**Hand-over after the visit: cordless pool cleaning robot with a front camera**

The customer is a pool brand that sells only online. Private owners want to drop a robot in, let it drive to the dirt that it sees, and lift it out clean, with no cable across the terrace. They expect 50,000 a year, at a shop price near 600 euros; we have to deliver at about 160.

What it must do:
- Clean the floor and walls of pools up to 200 m² and 4 m deep, sealed to IP68, in chlorinated or salt water and full sun.
- Run two hours on a charge in a normal mix, mostly floor, at an average of 10 m a minute.
- Hold 3.5 kg of wet debris. It must take in pebbles of 10 mm and keep back sand of 0.2 mm.
- Stay within 420 mm wide, 400 long and 270 high, so that it fits their carton, and under 9 kg empty. The owner lifts it out with one hand, debris included.

Safety: a 12 mm test finger must not reach the pump's blades from outside, and the drives must stop when the robot is out of the water.

Shipping: every robot travels alone by parcel. The battery must stay under 100 Wh, or the couriers treat it as full dangerous goods. The packed robot has to survive a drop of 0.8 m.

Returns are what worries them most. On their last cleaner these came from leaks, and from worn parts that owners couldn't change. This time an owner with a screwdriver must be able to change whatever wears on the floor, without opening anything that keeps the electronics dry.

Materials, processes and suppliers are ours to choose.

## Design

**Weight, water and the 100 Wh ceiling**

1. **Load cases.** Four metres of water press with 0.4 bar. I budget 8 kg for the robot; with 3.5 kg of debris the grip carries about 110 N. Under 100 Wh for two hours leaves 50 W for everything. A brush 260 mm wide at 10 m/min sweeps 0.26 × 10 × 120 = 312 m² a charge, enough for a floor of 200 m² with overlap.

2. **Floats hold it on the wall, not a bigger pump.** The parts add up to an estimated 7.2 kg, which would weigh about 12.2 N in water. At a friction of 0.3 that needs 41 N of thrust. Through one outlet, power rises with thrust to the power of 1.5, so this takes thirteen times the power of a 7.5 N jet. Instead, 1.24 litres of closed-cell foam lift 11.7 N and leave about 0.5 N. Most of the foam sits high, at the sides, on the bulkhead and under the lid, so the robot rights itself; the rest is a ring in each wheel cap.

3. **One propeller sucks and presses.** A separate thruster would need its own share of the 50 W. A 62 mm propeller on a vertical shaft draws water through the floor and blows it out of the top. At 13 m³/h through 1,740 mm² of free outlet the thrust is 1000 × (13/3600)² / 0.00174 = 7.5 N. Flow against 0.06 bar takes 22 W; the motor gives 0.15 N m at 2,500 rpm, 39 W.

**Driving and scrubbing with two motors**

4. **Tracks.** Four driven wheels would need two more gearmotors, 0.7 kg together, and two more shaft seals. With tracks, one gearmotor a side drives both axles. The EPDM tracks are 35 wide and moulded 1.2 per cent short, so they stretch on without a tensioner. Behind the rear axle the floor rises at 45 degrees, inside the tracks' curve, so the robot can nose up a wall.

5. **Torque.** Each gearmotor gives 0.7 N m; a 4:1 gear stage in the front wheel makes that 2.4 N m after losses, or 2.4 / 0.0745 = 32 N a track. Climbing at half speed takes about 0.5 N for weight and 0.5 N for drag, plus the brush. The reserve is for turning on the spot and for the waterline, where the robot grows heavy. The pinion runs in its own bush and floats on the shaft, so the sealed shaft sees torque but no tooth load.

6. **The brush takes its drive from the wheel.** A third gearmotor costs money and another seal. The front wheel carries an internal ring of 64 teeth, module 2; two gears of 16 teeth run in it, one from the motor and one to the brush. The brush turns the same way as the wheel, at 99 rpm, and its tips move 2.8 times as fast as the robot. The price decides this choice.

**Keeping 4 m of water out**

7. **One sealed box.** Separate housings for battery, motors and board would multiply seals and cables. One PC-ABS box holds them all, with 16 screws over a 3 mm cord squeezed by 23 per cent. At mid-height its rear wall stands 1.5 mm from the cells. Reckoned as a strip hinged at top and bottom, a plain 3 mm wall, 91 high, would bow about 7 mm at 0.4 bar; ribs 9 deep at 26.4 pitch bring that to about 0.5.

8. **Stopping when dry.** An optical probe on the box lets the controller cut all three motors out of water.

**Debris in, basket out**

9. **Basket from the top.** A drawer at the rear would lose its depth to the sloping tail. The basket, about 3.4 litres, hangs in the deck under a lid. Water enters at 13/3600 / (0.180 × 0.024) = 0.84 m/s on a wall, and at about 0.7 on the floor, where the pump draws 2.6 A instead of 4.6. Four gates in the front skirt have 11.5 mm of headroom for pebbles. The basket's mesh is 0.18 mm, with fine foam behind it.

10. **Grip.** The handle pocket is screwed directly to the chassis's bulkhead, so most of the pull bypasses the cosmetic shells.

**Making, at 50,000 a year**

- Outer shells: moulded ASA, for the sun. Chassis: moulded ABS, with side slides for the axle stubs.
- Wheels, duct and impeller: moulded PP-GF30. All four wheels are alike and share one tool.
- Gears: moulded acetal, running in HDPE bushes.
- Tracks and brush sleeves: moulded EPDM. Brush tubes: sawn PVC pipe, 63 × 3.
- Basket: PP moulded onto its mesh panels.
- Output shafts: turned 316. Battery strap: stamped 304.
- Floats: foamed in moulds. Intake lip: cut from soft EPDM foam.
- Bought: gearmotors, pump motor, pack of twelve 18650 cells (10.8 V, 9.2 Ah), camera, vision module, piezo button, charging socket, seals, 608 bearings, glands, connectors and screws.

**Assembly and service**

1. Build each drive as a cartridge: shaft, bearing, seal, cap, mount and gearmotor.
2. Strap in the battery, fit the cartridges, close the box with the cover that holds pump motor and main board, and leak-test it through the relief valve's hole.
3. Add impeller and duct. Stick two floats to the chassis's bulkhead and the foam lip on its intake, and screw the unit in; then skirts, flaps and side floats.
4. Stick a float in each wheel cap. Fit brushes, gears, wheels, tracks and caps.
5. Stand the fine filter in its seat. Hold the upper body 100 mm above the chassis and join its four leads: camera, light, button and charging. No plug fits another's socket, and no cable crosses a moving joint.
6. Screw the body down and drop in the basket.

The owner changes a track after unclipping the waist cover and wheel caps. The brushes come out together, which also needs both front wheels and brush gears off, and one screw in the centre support.

**Check against the brief**

- Size: met, 380 × 358 × 245 mm of 420 × 400 × 270.
- Mass: met by estimate, 7.2 kg of the 9 allowed, with 8 kg budgeted; to be weighed on first samples.
- Speed: met on the floor, on average 11.5 m/min at 10.8 V; it falls to about 9.6 as the pack empties to 9 V. With a fifth of the time spent climbing at half speed, 11.5 × 0.9 = 10.4 is left; the true share is to be measured. Much over a quarter would miss the 10, and call for faster gearmotors.
- Two hours: met by estimate in the normal mix with a new pack, 99.4 Wh / 45 W = 2.2 h; the 45 W are to be measured. At 90 per cent of its capacity the pack gives just 2.0 h, so how far the power must fall as it ages is to be worked out. On walls alone, 9.2 Ah / 5.6 A gives 1.6 h at most.
- 200 m²: met for the floor by the sweep in point 1. Walls 4 m deep round a pool of 10 × 20 m add 240 m². Climbing at 5 m/min and coming down at 10, 6.7 on average, the robot does 0.26 × 6.7 × 96 = 167 m² of them in 1.6 h, so they need two more charges; whether that suits the customer is still to be asked. Navigation by camera is to be tested.
- Walls: to be tested. At a friction of 0.3 an empty pack holds 0.3 × 7.5 × (9 / 10.8)² = 1.6 N, but the drag of a climb at full speed alone takes 2 × (9.6 / 11.5)² = 1.4 N. So the controller climbs at half speed, where the drag is a quarter of 2 N, and does the walls first, while the basket is empty. That leaves 1.6 − 0.5 = 1.1 N for the weight. Without the floats in the wheel caps, which lift 1.7 N, the robot would weigh 2.2 N and slide; with them it weighs 0.5 N, and the jet needs a friction of (0.5 + 0.5) / 7.5 = 0.13, or about 0.2 on an empty pack. The 0.5 N is a small difference between large forces: at the full 8 kg budget the robot would slide. Trapped air also shifts it by up to 1 N, enough to float the robot until the jet pushes it under, and sand in the basket adds weight. The floats are trimmed on first samples.
- 4 m and IP68: only the box's rear wall is calculated; the rest and the sealing are to be tested, and every box is leak-tested.
- Chlorine, salt and sun: to be tested on aged samples.
- 3.5 kg of debris: to be tested; 3.4 litres hold it only if it is packed full and a little denser than water. For leaves the basket must grow, unless the customer, who hasn't been asked yet, means heavier debris. One-hand lift: the grip's strength at 110 N is to be tested, and water still draining adds to it. On first samples the grip is pulled to 4 × 110 = 440 N, the usual margin for a handle; if it fails in use, 11.5 kg may land on a foot.
- Sand of 0.2 mm: the mesh holds it, but some would slip through the bare gap of 3 mm between intake and basket. So a lip of soft foam, 3.6 mm thick and squeezed to 3, closes the way; whether it stays tight, and whether the fine foam catches what still passes, is to be tested. Pebbles of 10 mm: they pass the gates; but a round one sinks at about 0.7 m/s, as fast as the water rises on the floor. So the throat must be narrower; whether the flow then lifts them is to be tested.
- Battery: met, 99.4 Wh, with little to spare.
- Finger: met, no way through the outlet is wider than 10.6 mm, and the drain windows lie about 177 mm from the blades, beyond the finger's 80. Stop out of water: provided, to be tested.
- Parcel drop: to be tested. The feet of a battery strap 0.8 mm thick would start to bend at about 15 g, and to stay under that the carton would need at least 0.8 / 15 = 53 mm of give. So the strap is 1.5 mm thick, good for 15 × (1.5 / 0.8)² = 53 g. That still takes 0.8 / 53 = 15 mm of give; whether the carton has room for such padding is to be checked. If 270 mm is all its height, (270 − 245) / 2 = 12.5 mm is too little, and it must be taller or the strap thicker.
- Screwdriver service: provided with the body and box shut, to be tested with owners. A brush is a longer job than I'd like, since both tracks and front wheels come off. The waist covers' clips catch inside the chassis, where no finger reaches them, so beside each the cover has an opening of 7 × 5.5 mm, through which a slim screwdriver springs it free. Whether owners manage that without breaking a clip is the first thing to test.
- 160 euros: not costed; parts, tools and labour must be priced before release. Two gearmotors instead of three or four, equal wheels and moulded parts serve it.

The grip's proof holds up the release.

design.py (build123d, millimetres) builds the pieces and their assembly, and ends with product, the parts list, where each made piece names the folder of its shop programs. Its other words: bodies: what moves as one, the first standing still; joins: how the copies of a body hold; joints: a tree, each at 0 in the pose drawn; after: joints that move first; holds_by: the pair that keeps a setting, or hand, or load; stops: copies that meet at the end of a range; couples: gears, screws, belts and cables; cables: drawn only; order: each copy with the way it comes from, and how far; show: about six seconds of the product at work; comes_out: pulls right out; limbs: a latch, tab or flap that bends as part of its piece; carries: the load of its use; yearly: how many are made in a year; spec: the ratings, loads, sizes and flows of such a product; drives: what moves each axis. Part 1 of 3:

FILE: design.py
"""Cordless tracked pool cleaning robot with a front camera. X runs across it, +X is its left, its front is at -Y."""

import math
from functools import cache
from itertools import accumulate

from build123d import *


WALL = 3
DRAFT = 0.7  # degrees
SLOPE, RIB_SLOPE = math.tan(math.radians(DRAFT)), math.tan(math.radians(0.5))
FAR = 400  # length of cuts that run right through
SIDES = (1, -1)
UP, DOWN, FRONT, REAR, LEFT, RIGHT = (0, 0, 1), (0, 0, -1), (0, -1, 0), (0, 1, 0), (1, 0, 0), (-1, 0, 0)
PILOT = {2.2: 1.75, 2.9: 2.3, 3.5: 2.8, 4.2: 3.35}  # cored holes for thread-forming screws
CLEAR = {2.2: 2.6, 2.9: 3.3, 3: 3.4, 3.5: 4, 4: 4.4, 4.2: 4.7}

# Tracks and wheels
WHEEL_R, WHEEL_RIBS, TRACK_RIBS = 72, 36, 65
BELT, LUG_H, RIB_H, GUIDE_H = 5, 5, 3.2, 7
RIB_PITCH = 2 * math.pi * (WHEEL_R + BELT / 2) / WHEEL_RIBS  # along the band's middle, which keeps its length as it bends
AXLE_Y = (TRACK_RIBS - WHEEL_RIBS) * RIB_PITCH / 4
AXLE_Z = WHEEL_R + BELT + LUG_H
STRETCH = 0.012  # of the track on its wheels
FREE_Y = AXLE_Y - STRETCH * TRACK_RIBS * RIB_PITCH / 4
TRACK_X, TRACK_W = 149, 35
WHEEL_X, WHEEL_W, RING_W = 148.5, 27, 12.5
DRUM_R, DRUM_WALL = WHEEL_R - GUIDE_H - 0.2, 2.7  # under the track's guide teeth
WHEEL_CAP_H, CAP_R, CAP_FACE_R, CAP_CONE, CAP_SPIGOT, CAP_WALL = 14.5, 70.3, 59, 5.8, 3, 2.4
WAIST_X, WAIST_H, WAIST_CLIP = 177, 9, 44
SEAT_X = 147  # ends of the chassis' bosses
STUB_D, STUB_END, BUSH_D, FLANGE, KEY_SUNK = 22, 177, 28, 1.3, 3.4
CAP_CLIPS, CAP_CLIP_R, CAP_LEDGE, CLIP_W, BARB = 4, 54, 17, 10, 0.8

# Gears: the motor's pinion and the brush's gear both run in a ring inside the front wheel
MODULE, RING_TEETH, PINION_TEETH, BACKLASH = 2, 64, 16, 0.3
CENTRES = MODULE * (RING_TEETH - PINION_TEETH) / 2
RATIO = RING_TEETH / PINION_TEETH
PINION_Y = CENTRES - AXLE_Y
GEAR_X, GEAR_W, JOURNAL_D, GEAR_BUSH_D = 148.6, 11.5, 16, 21

# Brushes
BRUSH_R, BRUSH_X, BRUSH_L, FINS, TAB = 52, 4.5, 130, 28, 29
FIN_ROOT, FIN_TIP, SLIT, BRUSH_RIM = 1.4, 0.9, 1.2, 2
SLEEVE_WALL, SLEEVE_GROWTH = 3.8, 1.8  # stretched 6 % onto its tube, the sleeve's radius grows so much, to BRUSH_R over the fins
BRUSH_BITE = 2  # the floor bends the fins so far, with about 2 N in all; weight and jet keep the tracks on the ground
BRUSH_Z = BRUSH_R - BRUSH_BITE
BRUSH_ANGLE = 180 + math.degrees(math.asin((AXLE_Z - BRUSH_Z) / CENTRES))
BRUSH_Y = CENTRES * math.cos(math.radians(BRUSH_ANGLE)) - AXLE_Y
PIPE_D, PIPE_WALL, HEX, PLUG_L, PIN_D = 63, 3, 13, 15, 12
PLUG_HOLES, PLUG_HOLE_D, PLUG_HOLE_R = 6, 10, 20.5
SUPPORT_W, SUPPORT_R, SUPPORT_FRONT = 7, 36, -26
SUPPORT_SCREW, SUPPORT_EAR = (41, 24), 7  # from the brush's axis

# Chassis
FLOOR_Z, TUB_TOP, TUB_X, TUB_REAR, TUB_CORNER = 16, 210, 141.4, 156.4, 40
BAY_R, BAY_X, ARM_R, ROOF_Y, FOOT_Z = 53, 136, 37, -158.4, 88
ROOF_Z = BRUSH_Z + BAY_R
THROAT_Y, THROAT, THROAT_TOP = 74, (180, 24), 60.1
LIP_T, LIP_ROOM = 3.6, 3  # the foam lip between throat and basket, free and squeezed
TAIL_Y = 135  # from here the floor rises at 45 degrees, 4 inside the tracks' circle, so that the robot can nose up a wall
SKIRT_ROWS, DRAIN_ROW, STRIP_SCREWS = (50, 95), -12, (-80, 0, 80)
DRAIN, DRAIN_PITCH, DRAIN_BEHIND = (26, 22), 30, 23  # windows behind a row of screws
SKIRT_GAP, GATE_W, GATES = 4, 30, (22, 58)
STRIP, FLAP, RUBBER = (196, 11, 3), (200, 46), 1.5
FILTER_Y, FILTER, FILTER_RIM, FINGER_BAY = 31, (246, 167, 10), 2.5, (49, 34)
TONGUE_X, TONGUE, TONGUE_GAP, BUMP, BUMP_CREST, BUMP_BITE = 30, (28, 2), 2.4, (6, 1.6), 3.2, 1.2  # the fine filter's two catches
BULKHEAD_Y, BULKHEAD_Z, BULKHEAD_T = -90, 70, 4  # at its foot; it closes the pump's room in front
CONNECTOR_X, CONNECTOR_Z, CONNECTOR_WAIST, CONNECTOR_BACK, ELBOW = (68, 82), 176, 7, 20, (19, 14)
# With 1.24 litres of floats of 40 g a litre the robot weighs about 0.5 N in water, and its lift acts about 5 over its centre of gravity.
# At half speed the jet holds it on a wall down to a friction of 0.13, or of 0.2 on an empty pack
FLOAT, FLOAT_LEG, FLOAT_FOOT, FLOAT_AT = (49, 110, 52), (25, 89), 23, (112.5, -30, 184.5)
TRIM_FLOAT, TRIM_FLOAT_AT = (74, 60, 32), (99, 138)
LID_FLOAT, LID_FLOAT_Y = (220, 40, 18), 58
CAP_FLOAT = (98, 40, 7)  # outside, hole and height of the ring in each wheel cap
REAR_SCREWS = (60, 167, 170.5)  # x, z and the end of their bosses

# Basket
BASKET, BASKET_Y, BASKET_Z, BASKET_TOP, BASKET_WALL, BASKET_R = (248, 98), 93, 32, 206, 2.4, 14
CHIMNEY_TOP, FLAP_ROW = THROAT_TOP + LIP_ROOM + BASKET_WALL, 55
CURB_Z, BASKET_FLANGE, BASKET_LIP = BASKET_TOP - BASKET_WALL, 3.2, (8, 8, 40)
MESH_Z, MESH_T, MESH_LONG, MESH_SHORT = 72, 0.5, (208, 124), (64, 100)
LATCH_W, LATCH_L, LATCH_CATCH, LATCH_BARB, LATCH_WINDOW = 22, 31, 19, 1, (16, 10)
BASKET_GRIP, COVER_WALL, SPINE_END = (110, 24), 2.2, 10
VENT_D, COVER_VENT = 6, (100, 9)

# Sealed unit
BOX, BOX_Y, BOX_Z, BOX_TOP, BOX_FLANGE, COVER_T = (193.6, 89.6), -27.8, 31, 122, 12, 3.5
BOX_FEET = [(s * 80, y) for s in SIDES for y in (-58, 4)]
FOOT_D, FOOT_SEAT = 7.6, FLOOR_Z + 2 * WALL
END_SCREW_X, LUG_DEPTH = 104.5, 7.5
BOX_SCREWS = [(x, BOX_Y + s * 52.5) for s in SIDES for x in (-98, -59, -20, 20, 59, 98)] + [(s * END_SCREW_X, y) for s in SIDES for y in (-12, PINION_Y)]
BOX_RIBS, BOX_RIB_PITCH = 6, 26.4
CORD, GROOVE = 3, (3.8, 2.3)
PORT_X, PORT_D, CAP_SCREW = 105, 40, 19.8
MOTOR_X, MOTOR_D, MOTOR_L, MOTOR_PCD, MOTOR_PILOT, MOTOR_SHAFT = 84, 36, 62, 28, 22, 6
SHAFT_X, SHAFT_D, SHAFT_L, TANG, TANG_L, TANG_PLAY, CENTRE_D = 87, 8, 47, 4.5, 14, 0.2, 2.5
SOCKET_D, SOCKET_L, SOCKET_DEPTH, MOTOR_FLATS, SOCKET_PLAY, CHIP_ROOM = 12, 11, 8.5, 5, 0.03, 1.5
BEARING, SEAL = (8, 22, 7), (8, 16, 5)
BEARING_SEAT, BEARING_FIT, SHAFT_PLAY = BEARING[1] - 0.08, 0.005, 0.03  # the shaft's seat is k5
BATTERY, BATTERY_Y, PAD_T = (112, 38, 68), -7, 1.4
BATTERY_Z = BOX_Z + WALL + PAD_T
STRAP_T, STRAP_W, STRAP_R, STRAP_X, STRAP_END, STRAP_SCREW, STRAP_Y, STRAP_Z = 1.5, 16, 1.5, 56.3, 73, 67, -3, 44
BOARD, BOARD_Y, BOARD_Z, BOARD_HOLES = (124, 54, 1.6), -39, 117.6, (114, 44)
VISION, VISION_Y = (44, 32, 9), -48
GLANDS, GLAND_Z = [(s * 78, y) for s in SIDES for y in (-50, -27)], 130
PROBE_AT, VALVE_AT = [(s * 78, -4) for s in SIDES]
COVER_PORTS = [*GLANDS, PROBE_AT, VALVE_AT]
PUMP_Y, PUMP_D, PUMP_L, PUMP_PCD, PUMP_PILOT, PUMP_WASHER = -16, 50, 54, 38, (17.5, 2), (12, 2)
SHAFT_FLAT, END_THREAD = 3.3, 10
PUMP_Z = BOX_TOP + PUMP_L
IMPELLER_Z, IMPELLER_D, HUB_D, HUB_H, BLADES, BLADE_ARC, BLADE_RISE, BLADE_T = 193, 62, 16, 18, 4, 76, 10, 2.2
DUCT_Z, DUCT_FEET, DUCT_FEET_R = 135.5, (30, 150, 270), 47
DUCT_COLLAR = [(38.5, 186), (35.1, 195), (35, 199)]  # the deck's hole round the duct

# Outer skin: curves round the body, each from the middle of the front to the middle of the rear
SEAM_Z, SEAM_RISE = 193.5, 0.06  # the deck between the fascia and the top shells
BROW_Y, BROW_Z = -142.6, 170.5  # upper edge of the mouth
SHOULDER = [(-150, 161.5), (BROW_Y, BROW_Z), (-132, 180), (-118, 185.3), (-100, SEAM_Z - 100 * SEAM_RISE)]
PLATEAU_Z, LIP_Z = 231, 176
DOME_BASE = [(x, y, 160) for x, y in [(0, -156), (45, -155), (88, -153), (118, -152), (139, -143), (156, -115), (162, -82), (163, -30), (165, 28), (167, 85), (163, 130), (137, 165), (72, 175), (0, 177)]]
DOME_SMILE = [(0, -154, 187), (45, -151, 188), (85, -143, 192), (112, -133, 197), (129, -122, 203), (143, -103, 208), (151, -80, 210), (154, -30, 211), (155, 28, 212), (154, 85, 213), (148, 121, 213), (124, 148, 213), (68, 155, 213), (0, 157, 213)]
DOME_BREAK = [(0, -134, 215), (45, -132, 215), (82, -126, 216), (106, -118, 216), (120, -109, 217), (132, -96, 217), (140, -77, 218), (145, -30, 219), (147, 28, 221), (145, 85, 222), (137, 114, 222), (115, 138, 222), (64, 146, 222), (0, 148, 222)]
DOME_CROWN = [(0, -114, 223), (43, -112, 223), (76, -106, 223), (97, -98, 223), (110, -89, 224), (120, -77, 224), (126, -60, 225), (130, -21, 226), (132, 28, 228), (130, 75, 229), (122, 101, 229), (102, 120, 229), (57, 127, 229), (0, 128, 229)]
DOME_RIM = [(0, -90, 227), (40, -88, 227), (70, -82, 227), (87, -75, 227), (98, -67, 228), (106, -56, 228), (110, -42, 229), (113, -12, 230), (114, 28, 232), (112, 64, 233), (105, 87, 233), (88, 101, 233), (50, 107, 233), (0, 108, 233)]
DOME_PLATEAU = [(x, y, PLATEAU_Z) for x, y in [(0, -73), (35, -71), (60, -66), (75, -60), (84, -53), (91, -45), (95, -34), (98, -9), (98, 28), (96, 56), (90, 74), (76, 86), (44, 91), (0, 92)]]
FASCIA_PLANS = {
    80: [(0, -171), (70, -171), (112, -171), (134, -171), (144, -169.5), (149.5, -160), (158, -140), (164, -105), (166, -60), (167, 28), (167.5, 95), (163, 128), (137, 164), (72, 175), (0, 177)],
    108: [(0, -168.5), (70, -168.5), (112, -168.5), (133, -168.5), (143, -166.5), (149.5, -158), (157.5, -139), (163.5, -104), (165.5, -60), (166.5, 28), (167, 95), (162.5, 128), (136.5, 163.5), (72, 174.5), (0, 176.5)],
    130: [(0, -163), (70, -163), (110, -163), (132, -163), (143, -161.5), (150, -155), (157.5, -137), (163, -103), (165, -60), (166, 28), (166.5, 95), (162, 128), (136, 163), (72, 174), (0, 176)],
    153: [(0, -152.5), (70, -152.5), (108, -152.5), (130, -152.5), (143, -151.5), (152, -146), (158.5, -130), (162.5, -100), (164.5, -60), (165.5, 28), (166, 95), (161.5, 128), (135.5, 162.5), (72, 173.5), (0, 175.5)],
    LIP_Z: [(0, -139.5), (70, -139.5), (106, -139.5), (126, -139.5), (140, -138), (151, -132.5), (158, -119), (162, -96), (164, -60), (165, 28), (165.5, 95), (161, 128), (135, 162), (72, 173), (0, 175)],
    182: [(0, -134.5), (70, -134.5), (105, -134.5), (124, -134.5), (136, -133), (146, -127.5), (153, -116), (158, -94), (160, -60), (161.5, 28), (161.5, 95), (157, 127), (132, 158), (71, 168), (0, 170)],
    192: [(0, -127), (70, -127), (104, -127), (122, -127), (132, -125), (141, -120), (148, -109), (154, -90), (157, -60), (159, 28), (159, 95), (154, 125), (130, 155), (70, 164), (0, 166)],
    208: [(0, -115), (70, -115), (102, -115), (119, -115), (128, -113), (135, -108), (142, -99), (150, -84), (154, -58), (157, 28), (156.5, 95), (151, 123), (128, 152), (70, 160), (0, 162)],
}
TRACK_ARCH = [(-165, FOOT_Z), (-163.5, 112), (-160, 130), (-153, 144), (-141, 159), (-127, 168), (-105, 171.5)]
SKIRT_Z = 160  # lower edge of the rear band
BRUSH_ARCH = [(136, FOOT_Z), (131, 94), (118, 98.5), (95, 101.5), (55, 103.5), (0, 104)]
HOOD_SEAM, LID_SEAM_Y, LID_LEAN, LID_GAP = [(0, -103), (165, -80)], 27, 0.14, 1.3
MOUTH, MOUTH_Y, TRIM_W = [(128.5, BROW_Z), (89, 123.5)], -168, 4.4
PANEL_Y, PANEL_STEP, RECESS_Y = -138, 143, -108
RECESS = [(57, 130), (57, 142), (41, 156)]
GRIP_W, GRIP_Y, HANDLE_SCREWS, HANDLE_SEAT = 78, -127, (42, 146), RECESS_Y + WALL + 0.6
PLUG_X, PLUG_Z, PLUG_D, PLUG_Y, PLUG_SEAT = 116.5, 113.5, 12.5, -168.6, -161
HOOD_SCREWS, POCKET_EAR = [(s * 127, -100) for s in SIDES], (82, -130, 184)
DECK_BAY, DECK_END, COVER_SCREWS = (118, -126.5), 149, [(s * x, y) for s in SIDES for x, y in ((122, -72), (94, 17))]
SEAT_H = 5  # of the screw seats on the deck
DECK_VENT = (146, 112)  # outside the tub and under the lid
HINGE_X, HINGE_Y, HINGE_Z, HINGE_PIN, KNUCKLE, NECK_W, LID_OPEN = 74, 8, 223, 3, 3.2, 20, 95  # open, the lid leans 5 degrees past its balance
CATCH_W, CATCH_T, CATCH_ROOT, CATCH_BEND = 20, 1.4, 216.5, -3.8
CATCH_Y = DECK_END - 0.2
CATCH_Z = SEAM_Z + SEAM_RISE * DECK_END - WALL - 0.15
CAMERA_Y, CAMERA_Z, BEZEL_D, BEZEL_L, CAMERA_EARS, GLASS, POD_L = -156, 191, 32, 24, 23, (26.4, 2), 32
LIGHT, LIGHT_Y, LIGHT_Z, TROUGH, LIGHT_BOARD = (91, 7), -115.5, 215.5, (100, 13, 8), (94, 8, 1)
LIGHT_TOP, LIGHT_LEAN, LIGHT_RIM = 7.8, 0.33, 1.5
WELL_X, WELL_Y, WELL_Z, WELL_D = 98.5, -41, 222, 34
AIR_HOLE, AIR_HOLE_D = (124, -60), 2
GRILLE, GRILLE_H, OUTLET_D, GRILLE_SCREWS = 71, 8, 54, 23.6
CAP_D, CAP_Z, CAP_TOP, CAP_THREAD, CAP_TAPPED = 27, 228.5, 241, 20, 7.7
STUD_D, TETHER_L, TETHER_ANGLE = 4.4, 27, -38
BADGE_AT, BADGE_NORMAL = (154.4, -20, 202), (1, -0.025, 0.19)
BADGE = [(-40, 5.8), (-30, -9), (34, -4.8), (41, 1), (37, 7)]
BADGE_BARS = [(1, 2.2, 68, 3.6), (-7.5, -2.9, 47, 3)]  # middle, length, width


# ---- Sketches and features that many pieces use


def outline(points, plane=Plane.XY, corners=()):
    """A polygon on a plane; corners lists (index, radius)."""
    face = Face(Wire.make_polygon(points))
    for index, radius in corners:
        face = face.fillet_2d(radius, [face.vertices().sort_by_distance(points[index])[0]])
    return plane * (face if face.normal_at().Z > 0 else -face)


def both(half):
    """The points of an outline's right half, followed by their mirror images."""
    return [*half, *[(-x, y) for x, y in reversed(half) if x]]


def facing(at, way, x_dir=None):
    return Plane(at, x_dir or ((0, 1, 0) if abs(way[0]) > 0.9 else (1, 0, 0)), way)


def front_view(y):
    """X and Z as they are, on a plane that looks toward the front."""
    return Plane.XZ.offset(-y)


def across(face, reach=FAR):
    """A side view, drawn on Plane.YZ, run across the robot to both sides."""
    return Solid.extrude(face.moved(Location((-reach, 0, 0))), (2 * reach, 0, 0))


def cone(at, way, d, length, draft=DRAFT):
    """A round shape, d across at its foot, that narrows along way."""
    if not draft:
        return Solid.make_cylinder(d / 2, length, facing(at, way))
    return Solid.make_cone(d / 2, d / 2 - length * math.tan(math.radians(draft)), length, facing(at, way))


def block(at, way, size, length, radius=0, draft=DRAFT):
    """A rectangular shape, centred at its foot, that narrows along way."""
    face = Face.make_rect(*size)
    face = facing(at, way) * (face.fillet_2d(radius, face.vertices()) if radius else face)
    return Solid.extrude_taper(face, Vector(way) * length, draft) if draft else Solid.extrude(face, Vector(way) * length)


def boss(*sizes, **more):
    add(cone(*sizes, **more))


def bore(*sizes, **more):
    add(cone(*sizes, **more), mode=Mode.SUBTRACT)


def pad(*sizes, **more):
    add(block(*sizes, **more))


def pocket(*sizes, **more):
    add(block(*sizes, **more), mode=Mode.SUBTRACT)


def pilot(at, way, screw, depth):
    bore(at, way, PILOT[screw] + 0.1, depth, draft=0.55)


def turned(profile, corners=(), mode=Mode.ADD):
    """Revolves a profile of (radius, height) about Z."""
    revolve(outline(profile, Plane.XZ, corners), Axis.Z, mode=mode)


def d_section(d, flat, plane):
    """A round of diameter d with one flat, so far from its middle."""
    with BuildSketch(plane) as section:
        Circle(d / 2)
        with Locations((flat + d / 2, 0)):
            Rectangle(d, 2 * d, mode=Mode.SUBTRACT)
    return section.sketch


def two_flats(d, flats, z):
    """A round of diameter d with two flats, so far apart along X."""
    with BuildSketch(Plane.XY.offset(z)) as section:
        Circle(d / 2)
        Rectangle(flats, 2 * d, mode=Mode.INTERSECT)
    return section.sketch


def gear_outline(teeth, tip, root, thicker, z):
    """Involute teeth of 20 degrees between two radii, each so much thicker than half the pitch; one points along X."""
    pitch = MODULE * teeth / 2
    base = pitch * math.cos(math.radians(20))
    involute = lambda r: math.tan(a := math.acos(min(base / r, 1))) - a
    low = max(base, root)
    edges = []
    for k in range(teeth):
        spot = lambda r, side, k=k: Vector(r, 0, z).rotate(Axis.Z, 360 * k / teeth + side * math.degrees((math.pi * MODULE / 2 + thicker) / (2 * pitch) + involute(pitch) - involute(r)))
        for side in SIDES:
            edges.append(Edge.make_three_point_arc(spot(low, side), spot((low + tip) / 2, side), spot(tip, side)))
            if root < low:
                edges.append(Edge.make_line(spot(root, side), spot(low, side)))
        edges += [Edge.make_line(spot(tip, -1), spot(tip, 1)), Edge.make_line(spot(root, 1), spot(root, -1, k + 1))]
    return Face(Wire(edges))


def clip(root, neck, catch):
    """A leg along -Z, whose neck's outer face lies on x = 0. It is stouter from root to neck, and its barb bears at catch."""
    profile = [(-2.6, root), (-2.2, catch - 4), (-0.8, catch - 4), (BARB, catch - 0.8), (BARB, catch), (0, catch), (0, neck), (BARB + 0.1, neck), (BARB + 0.3, root)]
    return Solid.extrude(outline(profile, front_view(-CLIP_W)), (0, 2 * CLIP_W, 0)) & block((0, 0, root), DOWN, (CLIP_W, CLIP_W), root - catch + 5, draft=0.6)


def deck_z(y):
    return SEAM_Z + SEAM_RISE * y


def ring(half, steps):
    """A smooth closed curve through the points of its right half and their mirror images; steps: the pace between them."""
    whole = [Vector(-x, y, z) for x, y, z in half[-2:0:-1]] + [Vector(p) for p in half[:-1]]
    pace = [0, *accumulate(steps[-2::-1] + steps[:-1])]
    back = [whole[-1], Vector(half[-1]), whole[0]]
    way = (back[1] - back[0]) / steps[-1] * 0.6 + (whole[-1] - whole[-2]) / steps[-2] * 0.4
    ways = [Vector(way.X, -way.Y, -way.Z), way]
    return Wire([Edge.make_spline(whole, ways, parameters=pace, scale=False), Edge.make_spline(back, ways[::-1], parameters=[0, steps[-1], 2 * steps[-1]], scale=False)])


def inset(rings, wall):
    """The rings of a skin, moved inward by wall; the lowest also runs 1 past the rim."""
    out = []
    for i, half in enumerate(rings):
        row = []
        for j, p in enumerate(map(Vector, half)):
            if 0 < j < len(half) - 1:
                a, b = p - Vector(half[j - 1]), Vector(half[j + 1]) - p
                along = a.normalized() * b.length + b.normalized() * a.length
            else:
                along = Vector(-1 if j else 1, 0, 0)
            above = along.cross(Vector(rings[i + 1][j]) - p).normalized() if i + 1 < len(rings) else Vector(UP)
            below = along.cross(p - Vector(rings[i - 1][j])).normalized() if i else above
            q = p - (above + below) * (wall / (1 + above.dot(below)))
            row.append((q.X, q.Y, q.Z if i else p.Z - 1))
        out.append(row)
    return out


def skin(rings, creases, wall):
    """A solid lofted through rings, smooth but for the rings listed as creases. With wall: the room inside it."""
    steps = [math.dist(a, b) for a, b in zip(rings[2], rings[2][1:])]
    wires = [ring(half, steps) for half in (inset(rings, wall) if wall else rings)]
    ends = [0, *creases, len(rings) - 1]
    bands = [face for a, b in zip(ends, ends[1:]) for face in Shell.make_loft(wires[a : b + 1], ruled=b - a == 1).faces()]
    return Solid(Shell([Face(wires[0]), *bands, Face(wires[-1])])).fix()


# ---- Outer shells


@cache
def dome(wall=0):
    """The body from which hood, top cover and lid are cut."""
    return skin([DOME_BASE, DOME_SMILE, DOME_BREAK, DOME_CROWN, DOME_RIM, DOME_PLATEAU], (1, 2, 4), wall)


@cache
def fascia_body(wall=0):
    return skin([[(x, y, z) for x, y in plan] for z, plan in FASCIA_PLANS.items()], (list(FASCIA_PLANS).index(LIP_Z),), wall)


@cache
def under_deck(drop=0):
    """All that lies under the seam between the fascia and the top shells, or so far under it."""
    bend = [(y + drop * k, z - drop * m) for (y, z), k, m in zip(SHOULDER, (0.8, 0.75, 0.5, 0.2, 0), (0.6, 0.65, 0.85, 1, 1))]
    with BuildSketch(Plane.YZ) as side:
        with BuildLine():
            Spline(bend, tangents=((1, 1.25), (1, SEAM_RISE)))
            Polyline(bend[-1], (FAR, deck_z(FAR) - drop), (FAR, -FAR), (-FAR, -FAR), (-FAR, bend[0][1] - 2 * FAR / 3), bend[0])
        make_face()
    return across(side.sketch.face())


def under_chin(wall=0):
    """All that lies under the facet that runs forward and up from the brow."""
    z = BROW_Z + wall * math.sqrt(2)
    return across(outline([(BROW_Y + 30, z - 30), (BROW_Y - 60, z + 60), (BROW_Y - 60, z - 30)], Plane.YZ))


def behind_hood(shift=0):
    (_, middle), (x, y) = HOOD_SEAM
    with BuildSketch(Plane.XY.offset(100)) as plan:
        with BuildLine():
            ThreePointArc((-x, y + shift), (0, middle + shift), (x, y + shift))
            Polyline((x, y + shift), (FAR, y + shift), (FAR, FAR), (-FAR, FAR), (-FAR, y + shift), (-x, y + shift))
        make_face()
    return Solid.extrude(plan.sketch.face().moved(Location((0, -110 * SLOPE, 0))), (0, FAR * SLOPE, FAR))


def behind_cover(shift=0):
    y = lambda z: LID_SEAM_Y + shift + LID_LEAN * (PLATEAU_Z - z)
    return across(outline([(y(100), 100), (FAR, 100), (FAR, FAR), (y(FAR), FAR)], Plane.YZ))


def funnel(wall, depth, top=BROW_Z + 4):
    """The mouth's outline, less wall, narrowing toward the rear."""
    (x0, z0), (x1, z1) = MOUTH
    run = (x0 - x1) / (z0 - z1)
    edge = lambda z: x1 + run * (z - z1) - wall * math.hypot(1, run)
    half = [(edge(z1 + wall), z1 + wall), (edge(top), top)]
    face = outline(both(half), front_view(MOUTH_Y), [(0, 22 - wall), (3, 22 - wall)])
    return Solid.extrude_taper(-face, Vector(0, depth - MOUTH_Y, 0), 1)


def mouth_opening():
    return funnel(-0.15, -126, BROW_Z + 25) & block((0, 0, 0), UP, (2 * MOUTH[0][0] - 3.4, FAR), FAR, draft=-0.57)


def track_arch(side, grow=0):
    """The opening in the fascia's side, over the track."""
    arch = [(y - grow, z + grow) for y, z in TRACK_ARCH]
    with BuildSketch(Plane.YZ.offset(side * 138.5)) as view:
        with BuildLine():
            Spline(arch, tangents=((0.05, 1), (1, 0)))
            Polyline(arch[-1], (122, arch[-1][1]), (122 + 2 * (arch[-1][1] - SKIRT_Z), 2 * SKIRT_Z - arch[-1][1]), (150, 0), (arch[0][0] - 3, 0), arch[0])
        make_face()
    return Solid.extrude(view.sketch.face(), (side * FAR, 0, 0))


def under_fascia(grow=0):
    """What is cut from the fascia's body to leave its lower edge: over brush and tracks, and under the rear band."""
    arch = [(x, z + grow) for x, z in BRUSH_ARCH]
    foot = FOOT_Z + grow
    with BuildSketch(front_view(-FAR)) as view:
        with BuildLine():
            Spline(both(arch))
            Polyline((-arch[0][0], foot), (-FAR, foot), (-FAR, 0), (FAR, 0), (FAR, foot), arch[0])
        make_face()
    rear = Solid.make_box(2 * FAR, FAR, SKIRT_Z + grow, Plane((-FAR, 0, 0)))
    return [Solid.extrude(view.sketch.face(), (0, 2 * FAR, 0)), rear, *(track_arch(s, grow) for s in SIDES)]


def hatch(grow=0.8, draft=DRAFT):
    """The deck's opening round the basket, or the curb on which the basket hangs."""
    return block((0, BASKET_Y, CURB_Z), DOWN, [v + 2 * grow for v in BASKET], 14, radius=BASKET_R + grow, draft=draft)


def duct_collar(wall=0):
    with BuildPart() as part:
        turned([(0, DUCT_COLLAR[0][1]), *[(r + wall, z) for r, z in DUCT_COLLAR], (0, DUCT_COLLAR[-1][1])])
    return Pos(0, PUMP_Y) * part.part


def filter_seat_y(z):
    """The face on which the fine filter leans."""
    return FILTER_Y - RIB_SLOPE * (z - FLOOR_Z - WALL)


def make_fascia():
    """The white frame: front face, fenders, rear band, and the deck, which closes the pump's room and carries the top shells."""
    with BuildPart() as part:
        add(fascia_body() & under_deck())
        add(fascia_body(WALL) & under_deck(WALL), mode=Mode.SUBTRACT)
        add(under_fascia(), mode=Mode.SUBTRACT)
        add(mouth_opening(), mode=Mode.SUBTRACT)
        # The deck is open only in front of the bulkhead, round duct and basket, and for the catch
        x, y = DECK_BAY
        add([hatch(BASKET_FLANGE, -DRAFT) - under_deck(WALL / 2), duct_collar(2.4) - under_deck(WALL / 2)])
        add([hatch(), duct_collar(), block((0, (y + BULKHEAD_Y - 2) / 2, 150), UP, (2 * x, BULKHEAD_Y - 2 - y), 50, draft=0)], mode=Mode.SUBTRACT)
        # The slot's rear edge is a ramp, since the catch comes down on an arc from behind
        slot = [(DECK_END - 3.2, CATCH_Z - 1), (DECK_END, CATCH_Z - 1), (DECK_END, CATCH_Z + 1), (DECK_END + 2.4, CATCH_Z + 5), (DECK_END - 3.2, CATCH_Z + 5)]
        add(across(outline(slot, Plane.YZ), CATCH_W / 2 + 0.5), mode=Mode.SUBTRACT)
        # Ribs under it back the bulkhead and the fine filter, and keep the floats down
        for y, width, depth in ((BULKHEAD_Y + 2.2, 272, 4), (filter_seat_y(deck_z(FILTER_Y)) - 1.1, FILTER[0] - 10, 11)):
            pad((0, y, deck_z(y) - 1), DOWN, (width, 2), depth + WALL - 1)
        for s in SIDES:
            pad((s * FLOAT_AT[0], 10, deck_z(10) - 1), DOWN, (24, 2), deck_z(10) - 1.5 - FLOAT_AT[2])
            # Beads behind which the fine filter's catches click
            z = FLOOR_Z + WALL + FILTER[1] + TONGUE_GAP + TONGUE[1] + BUMP[1] - BUMP_BITE
            pad((s * TONGUE_X, filter_seat_y(z) + BUMP_CREST + BUMP_BITE + 1.7, z), UP, (3 * BUMP[0], 2), WALL, draft=-DRAFT)
        for s in SIDES:
            # Sunk seats of the two front screws, which the plugs close
            add(cone((s * PLUG_X, PLUG_Y, PLUG_Z), REAR, PLUG_D + 4.5, ROOF_Y - PLUG_Y) & fascia_body(1))
            bore((s * PLUG_X, PLUG_Y - 2, PLUG_Z), REAR, PLUG_D + 0.04, PLUG_SEAT - PLUG_Y + 2, draft=0.55)
            bore((s * PLUG_X, PLUG_SEAT, PLUG_Z), REAR, CLEAR[3.5], 4, draft=0)
            # Rear screws
            x, z, y = REAR_SCREWS
            add(block((s * x, y + 1.11, SKIRT_Z), UP, (10, 2), 19, draft=-0.55) & fascia_body(WALL / 2))
            bore((s * x, y + 2.6, z), REAR, 8, 4, draft=0)
            bore((s * x, y - 2, z), REAR, CLEAR[3.5], 8, draft=0)
            # A vent lets the air out from under the fender and the rear band
            x, y = DECK_VENT
            bore((s * x, y, deck_z(y) - WALL - 1), UP, VENT_D, WALL + 2, draft=0)
            # Forks of the lid's hinge
            for k in SIDES:
                pad((s * HINGE_X + k * (NECK_W / 2 + 2.1), HINGE_Y, deck_z(HINGE_Y) - 1.5), UP, (4, 2 * KNUCKLE + 2), HINGE_Z + KNUCKLE + 1.3 - deck_z(HINGE_Y), draft=0.5)
            bore((s * HINGE_X - NECK_W, HINGE_Y, HINGE_Z), LEFT, HINGE_PIN - 0.05, 2 * NECK_W, draft=0)
        for x, y in COVER_SCREWS + HOOD_SCREWS:
            boss((x, y, deck_z(y) - WALL / 2), UP, 12, SEAT_H + WALL / 2)
            bore((x, y, deck_z(y) - WALL - 1), UP, 7.6, SEAT_H + 1)
            bore((x, y, deck_z(y)), UP, CLEAR[3.5], SEAT_H, draft=0)
    return part.part


def deck_post(x, y, depth):
    """A screw boss that reaches from a top shell down to the deck."""
    add(cone((x, y, deck_z(y) + SEAT_H), UP, 7.2, 45, draft=-0.55) & dome(WALL / 2))
    pilot((x, y, deck_z(y) + SEAT_H), UP, 3.5, depth)


def camera_hole():
    return cone((0, CAMERA_Y - 1, CAMERA_Z), REAR, BEZEL_D + 0.8, BEZEL_L - 3, draft=0.6)


def light_slot(height):
    with BuildSketch(Plane((0, LIGHT_Y, LIGHT_Z))) as slot:
        SlotOverall(LIGHT[0] + 0.1, LIGHT[1] + 0.1)
    return Solid.extrude_taper(slot.sketch.face(), Vector(0, 0, height), -0.5)


def over_light(drop):
    """All that lies over the light bar's sloping face, or over a plane so far under it."""
    z = lambda y: LIGHT_TOP + LIGHT_LEAN * y - drop
    return across(outline([(-10, z(-10)), (10, z(10)), (10, 80), (-10, 80)], Plane.YZ))


def light_rebate():
    """The sunk rim round the light bar."""
    rim = block((0, 0, 0), UP, [v + 2 * LIGHT_RIM for v in LIGHT], 60, radius=LIGHT[1] / 2 + LIGHT_RIM - 0.05, draft=-1)
    return Pos(0, LIGHT_Y, LIGHT_Z) * (rim & over_light(1.9))


def make_hood():
    """The nose with the handle's grip, the camera's hole and the light bar's slot."""
    with BuildPart() as part:
        add(dome() - under_chin())
        add(dome(WALL) - under_chin(WALL), mode=Mode.SUBTRACT)
        add([under_deck(), behind_hood(-0.2)], mode=Mode.SUBTRACT)
        # Webs brace the handle pocket's bosses
        x, y, z = POCKET_EAR
        for s in SIDES:
            add(block((s * x, y - 20.5, z + 14), REAR, (2.3, 50), 20) & dome(WALL / 2) - under_chin(WALL / 2))
        # Screw bosses for the deck, the handle pocket and the camera
        for x, y in HOOD_SCREWS:
            deck_post(x, y, 21)
        for (x, y, z), screw, depth in ((POCKET_EAR, 3.5, 14), ((CAMERA_EARS, CAMERA_Y + BEZEL_L, CAMERA_Z), 2.9, 16)):
            for s in SIDES:
                add(cone((s * x, y - 30, z), REAR, 2 * screw + 1, 30) & dome(WALL / 2) - under_chin(WALL / 2))
                pilot((s * x, y, z), FRONT, screw, depth)
        # A land behind the brow takes the gate
        pad((0, BROW_Y + 0.3, BROW_Z + 1.2), REAR, (12, 2.5), 3, draft=0)
        add(camera_hole(), mode=Mode.SUBTRACT)
        add(light_slot(15), mode=Mode.SUBTRACT)
        add(light_rebate(), mode=Mode.SUBTRACT)
    return part.part


def badge_plane(side):
    """The floor of the recess in the top cover's side: X toward the rear on the left side, Y up."""
    normal = Vector(side * BADGE_NORMAL[0], *BADGE_NORMAL[1:]).normalized()
    return Plane((side * BADGE_AT[0], *BADGE_AT[1:]), Vector(UP).cross(normal), normal)


def badge_outline(side, grow=0, z=0):
    face = outline([(side * u, v) for u, v in BADGE], Plane.XY.offset(z), [(k, 1.5) for k in range(len(BADGE))])
    return Face(face.outer_wire().offset_2d(grow)) if grow else face


def badge_recess(side):
    """Its floor leaves 0.1 for the adhesive."""
    floor, mouth = (badge_plane(side) * badge_outline(side, grow, -0.1).outer_wire() for grow in (0.1, 0.7))
    return Solid.make_loft([floor, Pos(side * 40, 0, 0) * mouth], ruled=True)


def tether_hole():
    return Vector(WELL_X, WELL_Y, 0) + Vector(TETHER_L, 0, 0).rotate(Axis.Z, TETHER_ANGLE)


def make_top_cover():
    """The middle shell with the outlet, and the wells of button and charging socket."""
    with BuildPart() as part:
        add(dome())
        add([dome(WALL), under_deck(), behind_cover(-LID_GAP / 2)], mode=Mode.SUBTRACT)
        add(behind_hood(0.2), mode=Mode.INTERSECT)
        for s, hole in zip(SIDES, (16.2, 19.2)):
            add(cone((s * WELL_X, WELL_Y, WELL_Z - WALL), UP, WELL_D + 2.6, 16, draft=-42) & dome(WALL / 2))
            bore((s * WELL_X, WELL_Y, WELL_Z), UP, WELL_D, 13, draft=-42)
            bore((s * WELL_X, WELL_Y, WELL_Z - WALL), UP, hole, WALL, draft=0)
            add(badge_recess(s), mode=Mode.SUBTRACT)
        for x, y in COVER_SCREWS:
            deck_post(x, y, 26 if y < 0 else 28)
        with Locations((0, PUMP_Y, PLATEAU_Z)):
            Hole(OUTLET_D / 2, 5)
            with GridLocations(2 * GRILLE_SCREWS, 2 * GRILLE_SCREWS, 2, 2):
                Hole(CLEAR[2.2] / 2, 5)
        bore(tether_hole() + Vector(0, 0, 216), UP, 2, 15, draft=0)
        bore((*AIR_HOLE, 216), UP, AIR_HOLE_D, 15, draft=0)
    return part.part


def swan_neck(x):
    """One arm of the lid's hinge. It swings clear of the top cover's edge and stops under it."""
    y, z = HINGE_Y, HINGE_Z
    edge, top = LID_SEAM_Y + LID_GAP / 2, PLATEAU_Z - 1.5
    with BuildSketch(Plane.YZ.offset(x - NECK_W)) as side:
        with BuildLine():
            Polyline((y + KNUCKLE, z), (y + KNUCKLE + 6, z), (edge, top), (y + 24.9, top), (y + 24.7, z - 5.5))
            RadiusArc((y + 24.7, z - 5.5), (y - 1, z - 25.3), 25.3)
            Polyline((y - 1, z - 25.3), (y - 1.3, z - 5), (y - KNUCKLE + 0.3, z - 1.6), (y - KNUCKLE, z))
            ThreePointArc((y - KNUCKLE, z), (y, z + KNUCKLE), (y + KNUCKLE, z))
        make_face()
    return Solid.extrude(side.sketch.face(), (2 * NECK_W, 0, 0)) & block((x, y, PLATEAU_Z), DOWN, (NECK_W + 0.1, 80), 40, draft=0.5)


def neck_relief(x):
    """The room inside a swan neck. It nicks the lid's edge by 0.6"""
    y, z = HINGE_Y + KNUCKLE, HINGE_Z
    edge = LID_SEAM_Y + LID_GAP / 2 + 0.6
    with BuildSketch(Plane.YZ.offset(x - NECK_W / 2 - 2)) as side:
        with BuildLine():
            Polyline((edge, z - 6), (edge + 0.25, z + 20), (y - 0.4, z + 20), (y + 0.15, z - 20.7))
            RadiusArc((y + 0.15, z - 20.7), (edge, z - 6), -21)
        make_face()
    return Solid.extrude(side.sketch.face(), (NECK_W + 4, 0, 0))


def finger_notch():
    face = outline(both([(21, CATCH_Z), (18, CATCH_ROOT)]), front_view(CATCH_Y), [(1, 3), (2, 3)])
    return Solid.extrude_taper(-face, Vector(0, 60, 0), -1)


def make_lid():
    end, hook = CATCH_Y, CATCH_Z
    with BuildPart() as part:
        add(dome())
        add([dome(WALL), under_deck()], mode=Mode.SUBTRACT)
        add(behind_cover(LID_GAP / 2), mode=Mode.INTERSECT)
        for s in SIDES:
            add(swan_neck(s * HINGE_X))
            add(neck_relief(s * HINGE_X), mode=Mode.SUBTRACT)
            bore((s * (HINGE_X - NECK_W / 2 - 0.1), HINGE_Y, HINGE_Z), (s, 0, 0), HINGE_PIN + 0.15, NECK_W + 1, draft=-0.5)
        # The catch hooks under the deck; a finger frees it through the notch in the rear edge
        leaf = [(end - CATCH_T - 0.3, 225), (end - CATCH_T, hook - 3.6), (end - CATCH_T + 0.5, hook - 3.6), (end + 0.9, hook - 0.6), (end + 0.9, hook), (end, hook), (end, 225)]
        add(across(outline(leaf, Plane.YZ), CATCH_W) & block((0, end, 226), DOWN, (CATCH_W, 20), 40) & dome(WALL / 2))
        add(finger_notch(), mode=Mode.SUBTRACT)
    return part.part


def trim_zone(shift=0):
    """Side view of the mouth's trim: its face stands a little proud of the fascia."""
    face = [(y + shift, z) for y, z in ((-167, 118), (-163.8, 130), (-153.3, 153), (-143.5, BROW_Z - 0.1))]
    with BuildSketch(Plane.YZ) as side:
        with BuildLine():
            Spline(face)
            Polyline(face[-1], (PANEL_Y, face[-1][1]), (PANEL_Y, 140), (-153, 131), (-153, 118), face[0])
        make_face()
    return across(side.sketch.face())


def make_mouth_trim():
    with BuildPart() as part:
        add(funnel(0, PANEL_Y + 5))
        add(funnel(TRIM_W, PANEL_Y + 8, BROW_Z + 8), mode=Mode.SUBTRACT)
        add(trim_zone(), mode=Mode.INTERSECT)
    return part.part


def recess(wall):
    """The finger recess in the middle of the handle pocket, or its outside."""
    face = outline(both(RECESS), front_view(PANEL_Y - 1), [(k, 3) for k in (1, 2, 3, 4)])
    face = Face(face.outer_wire().offset_2d(wall)) if wall else face
    return Solid.extrude_taper(face if face.normal_at().Y > 0 else -face, Vector(0, RECESS_Y - PANEL_Y + 1 + wall, 0), 1)


def finger_window():
    return block((0, GRIP_Y, RECESS[2][1] + 3), REAR, (GRIP_W, 9), 30, draft=-1)


def make_handle_pocket():
    """Fingers reach into the recess and curl up behind the panel; two screws pass their pull straight to the chassis."""
    wall, back, top = WALL, PANEL_Y + 8, BROW_Z - 0.1
    side_view = lambda points: across(outline(points, Plane.YZ))
    with BuildPart() as part:
        add(funnel(0, back + 5))
        add(side_view([(-153, 118), (-153, 131), (PANEL_Y, 140), (PANEL_Y, top), (PANEL_Y + wall, top), (PANEL_Y + wall, PANEL_STEP + wall), (back + wall, PANEL_STEP + wall - 0.2), (back + wall, 118)]), mode=Mode.INTERSECT)
        add(recess(wall) - side_view([(-160, 100), (-160, 180), (PANEL_Y + 1, 180), (PANEL_Y + 1, 100)]))
        add(funnel(TRIM_W, back, BROW_Z + 8) & side_view([(-170, 100), (-170, PANEL_STEP + 0.8), (back + 1, PANEL_STEP - 0.2), (back + 1, 100)]), mode=Mode.SUBTRACT)
        add(recess(0), mode=Mode.SUBTRACT)
        # The recess's roof is open behind the grip, whose back is the roof's edge and a rib
        add(finger_window(), mode=Mode.SUBTRACT)
        pad((0, PANEL_Y + 2, top - 3), REAR, (GRIP_W + 40, wall), GRIP_Y - PANEL_Y - 2)
        x, z = HANDLE_SCREWS
        for k in (-1, 0, 1):  # the middle one takes the sprue
            boss((k * x, RECESS_Y + 1, z), REAR, 8, HANDLE_SEAT - RECESS_Y - 1)
        for s in SIDES:
            bore((s * x, RECESS_Y, z), REAR, CLEAR[3.5], 5, draft=0)
        x, y, z = POCKET_EAR
        for s in SIDES:
            ear = [(PANEL_Y + 1, top - 0.1), (y, top + 0.1), (y, z + 5), (y + wall, z + 5), (y + wall, top - wall + 0.1), (PANEL_Y + 1, top - wall - 0.1)]
            add(across(outline(ear, Plane.YZ)) & block((s * x, PANEL_Y, z), REAR, (36, 60), 15))
            bore((s * x, y, z), REAR, CLEAR[3.5], wall, draft=0)
    return part.part


def make_screw_plug():
    """Soft, with two ring barbs that stand 0.2 over its hole."""
    r = PLUG_D / 2
    barbs = [point for z in (-2.4, -4.6) for point in ((r - 0.1, z), (r + 0.2, z - 0.3), (r - 0.1, z - 1.6))]
    with BuildPart() as part:
        turned([(0, 0), (r - 0.4, 0), (r, -0.4), *barbs, (r - 0.5, -7.2), (r - 1.5, -7.2), (r - 1.6, -1.6), (0, -1.6)])
    return part.part


def badge_bars(side, grow=0, z=0):
    with BuildSketch(Plane.XY.offset(z)) as bars:
        for u, v, length, width in BADGE_BARS:
            with Locations((side * u, v)):
                RectangleRounded(length + 2 * grow, width + 2 * grow, 0.8 + grow, rotation=side * 0.8)
    return bars.sketch


def side_bezel(side):
    with BuildPart() as part:
        loft([badge_outline(side), badge_outline(side, -0.4, 2.7)], ruled=True)
        extrude(badge_outline(side, -1.3), 1.2, UP, mode=Mode.SUBTRACT)
        extrude(badge_bars(side, 0.05), 3, mode=Mode.SUBTRACT)
    return part.part


def side_lens(side):
    with BuildPart() as part:
        extrude(badge_outline(side, -1.4), 1.2, UP)
        extrude(badge_bars(side, z=1.2), 1.9, taper=2)
        # Each bar is crowned across its width
        for u, v, length, width in BADGE_BARS:
            with Locations(Pos(side * u, v, 3.05) * Rot(0, 0, side * 0.8)):
                add(block((0, 0, -1.2), UP, (length + 2, width + 0.4), 2, draft=0) - cone((-length, 0, -0.6 * width), LEFT, 1.2 * width, 2 * length, draft=0), mode=Mode.SUBTRACT)
    return part.part


def make_left_side_bezel():
    return side_bezel(1)


def make_right_side_bezel():
    return side_bezel(-1)


def make_left_side_lens():
    return side_lens(1)


def make_right_side_lens():
    return side_lens(-1)


def make_grille():
    r = OUTLET_D / 2
    with BuildPart() as part:
        with BuildSketch():
            RectangleRounded(GRILLE, GRILLE, 27)
        extrude(amount=GRILLE_H, taper=22)
        with BuildPart(mode=Mode.SUBTRACT):
            pad((0, 0, 0), UP, (GRILLE - 3.6, GRILLE - 3.6), GRILLE_H - 3.6, radius=25.2, draft=22)
            bore((0, 0, 0), UP, OUTLET_D + 3.2, GRILLE_H, draft=-8)
            with GridLocations(2 * GRILLE_SCREWS, 2 * GRILLE_SCREWS, 2, 2):
                bore((0, 0, 0), UP, 4.6, GRILLE_H, draft=-DRAFT)
        turned([(0, 0), (r, 0), (r + 0.1, 5), (r + 2.5, GRILLE_H), (0, GRILLE_H)], mode=Mode.SUBTRACT)
        with PolarLocations(0, 4):
            pad((0, 0, 1.5), UP, (OUTLET_D + 2, 1.9), 4.7, draft=1.5)
        turned([(14.5, 1.5), (16.5, 1.5), (16.35, 6.2), (14.65, 6.2)])
        with PolarLocations(0, 4, 45):
            pad((r / 2 + 2.5, 0, 1.5), UP, (r - 3, 1.9), 4.7, draft=1.5)
        boss((0, 0, 1.5), UP, 12, 4.7, draft=1.5)
        bore((0, 0, 1.5), UP, 8, 4.7, draft=-1.5)
        with GridLocations(2 * GRILLE_SCREWS, 2 * GRILLE_SCREWS, 2, 2):
            pilot((0, 0, 0), UP, 2.2, 7.05)
    return part.part


def ears(z, thick):
    with BuildSketch(Plane.XY.offset(z)) as plate:
        SlotCenterToCenter(2 * CAMERA_EARS, 10)
        Circle(BEZEL_D / 2)
        with Locations((CAMERA_EARS, 0), (-CAMERA_EARS, 0)):
            Circle(CLEAR[2.9] / 2, mode=Mode.SUBTRACT)
    extrude(plate.sketch, thick, DOWN, taper=-1)


def make_camera_bezel():
    """Its face lies on z = 0; the lip clamps the glass on the pod's O-ring."""
    r, back = BEZEL_D / 2, -BEZEL_L - 2.5
    with BuildPart() as part:
        ears(-BEZEL_L, 2.5)
        turned([(0, 0), (r - 0.35, 0), (r - 0.05, -BEZEL_L), (0, -BEZEL_L)], [(1, 1.2)])
        turned([(0, 0), (10.3, 0), (7.6, -1.7), (7.6, -2.5), (13.4, -2.5), (13.7, back), (0, back)], mode=Mode.SUBTRACT)
    return part.part


def make_camera_pod():
    """In the bezel's coordinates."""
    rim, ear = -2.5 - GLASS[1] - 0.2, -BEZEL_L - 2.5
    with BuildPart() as part:
        ears(ear, 2.5)
        turned([(0, rim), (13.2, rim), (13.5, ear), (13.4, ear - 2.5), (13, -POD_L - 2), (9, -POD_L - 2), (8.9, -POD_L - 8), (0, -POD_L - 8)])
        turned([(0, rim), (9.3, rim), (9.05, -POD_L + 1), (6, -POD_L + 1), (6, -POD_L - 8), (0, -POD_L - 8)], mode=Mode.SUBTRACT)
        turned([(10.2, rim), (12.4, rim), (12.4, rim - 0.95), (10.2, rim - 0.95)], mode=Mode.SUBTRACT)
    return part.part


def make_light_bar():
    """A diffusing lens on a trough, in which its board is potted."""
    w, d, h = TROUGH
    with BuildPart() as part:
        pad((0, 0, -h), UP, (w, d), h, radius=3)
        pad((0, 0, 0), UP, LIGHT, 12, radius=LIGHT[1] / 2 - 0.05, draft=0.5)
        add(over_light(0), mode=Mode.SUBTRACT)
        pocket((0, 0, -h), UP, (w - 4, d - 4), h - 2, radius=1)
        add(block((0, 0, -2), UP, (LIGHT[0] - 3.4, LIGHT[1] - 3.4), 12, radius=1.5, draft=0.5) - over_light(2), mode=Mode.SUBTRACT)
    return part.part


def make_charging_cap():
    r, h, minor = CAP_D / 2, CAP_TOP - CAP_Z, (CAP_THREAD - 1.5) / 2 - 0.05
    with BuildPart() as part:
        turned([(CAP_THREAD / 2 + 2, 0), (r, 0), (r - 0.4, h - 1), (r - 1.4, h), (0, h), (0, h - 2.4), (minor - 0.1, h - 2.4), (minor, CAP_TAPPED), (CAP_THREAD / 2, CAP_TAPPED), (CAP_THREAD / 2, 1.2), (CAP_THREAD / 2 + 2, 1.2)])
        with PolarLocations(r + 0.6, 16):
            bore((0, 0, 2.5), UP, 3.4, h, draft=-3)
        turned([(0, h), (STUD_D / 2, h), (STUD_D / 2, h + 1.4), (STUD_D / 2 + 0.2, h + 1.7), (STUD_D / 2 - 0.6, h + 3.2), (0, h + 3.2)])
    return part.part


def make_tether():
    """Keeps the cap on the robot: an eye that is stretched over the cap's stud, and a barbed stem that is pushed through the top cover."""
    with BuildPart() as part:
        with BuildSketch():
            Circle(4.2)
            with Locations((TETHER_L / 2, 0)):
                SlotCenterToCenter(TETHER_L, 2.8)
            Circle(STUD_D / 2 - 0.04, mode=Mode.SUBTRACT)
        extrude(amount=1.2)
        boss((TETHER_L, 0, 0), DOWN, 2.4, 18.4, draft=0.4)
        boss((TETHER_L, 0, -18.4), DOWN, 2.8, 3, draft=12)
    return part.part


# ---- Chassis


def tub_plan(wall=0):
    """The tub seen from above, narrowing toward its floor."""
    face = outline(both([(TUB_X - wall, -200), (TUB_X - wall, TUB_REAR - wall)]), Plane.XY.offset(TUB_TOP), [(1, TUB_CORNER - wall), (2, TUB_CORNER - wall)])
    return Solid.extrude_taper(-face, Vector(0, 0, -TUB_TOP), DRAFT)

def tail(wall):
    """Foot and far end of the floor's slope at the rear, or of a line so far inside it."""
    y = TAIL_Y - wall * math.tan(math.pi / 8)
    return [(y, FLOOR_Z + wall), (FAR / 2, FLOOR_Z + wall + FAR / 2 - y)]


def over_floor(wall):
    """Side view of all that lies so far inside the floor and the wall round the brush."""
    r = BAY_R + wall
    with BuildSketch(Plane.YZ) as side:
        with BuildLine():
            RadiusArc((BRUSH_Y, BRUSH_Z + r), (BRUSH_Y + r, BRUSH_Z + 1), r)
            Polyline((BRUSH_Y + r, BRUSH_Z + 1), (BRUSH_Y + r + 1, FLOOR_Z + wall), *tail(wall), (FAR / 2, FAR), (-FAR, FAR), (-FAR, BRUSH_Z + r), (BRUSH_Y, BRUSH_Z + r))
        make_face()
    return side.sketch.face()


def side_wall(wall=0):
    """Side view of the chassis with the arm that carries the brush, or what lies inside its rim."""
    nose, low = (BRUSH_Y - ARM_R + wall, FLOOR_Z + ARM_R), (BRUSH_Y, FLOOR_Z + wall)
    top = [(-168.5 + wall, FOOT_Z + 10)] if wall else [(-168.5, FOOT_Z - 0.4), (-163.5, FOOT_Z - 0.4), (ROOF_Y, ROOF_Z - 2), (ROOF_Y + 0.25, 118), (-148, 145), (-124, 172), (-104, TUB_TOP)]
    with BuildSketch(Plane.YZ) as side:
        with BuildLine():
            RadiusArc(low, nose, ARM_R - wall)
            Polyline(nose, *top, (FAR / 2, top[-1][1]), *tail(wall)[::-1], low)
        make_face()
    return side.sketch.face()


def brush_bay():
    return block((0, -150, 0), UP, (2 * BAY_X + 2, 200), 110, draft=0.55) - across(over_floor(0))


def wall_x(z):
    """The outer face of the chassis' side."""
    return TUB_X - SLOPE * (TUB_TOP - z)


def bulkhead_front(z):
    return BULKHEAD_Y - BULKHEAD_T / 2 + RIB_SLOPE * (z - BULKHEAD_Z)
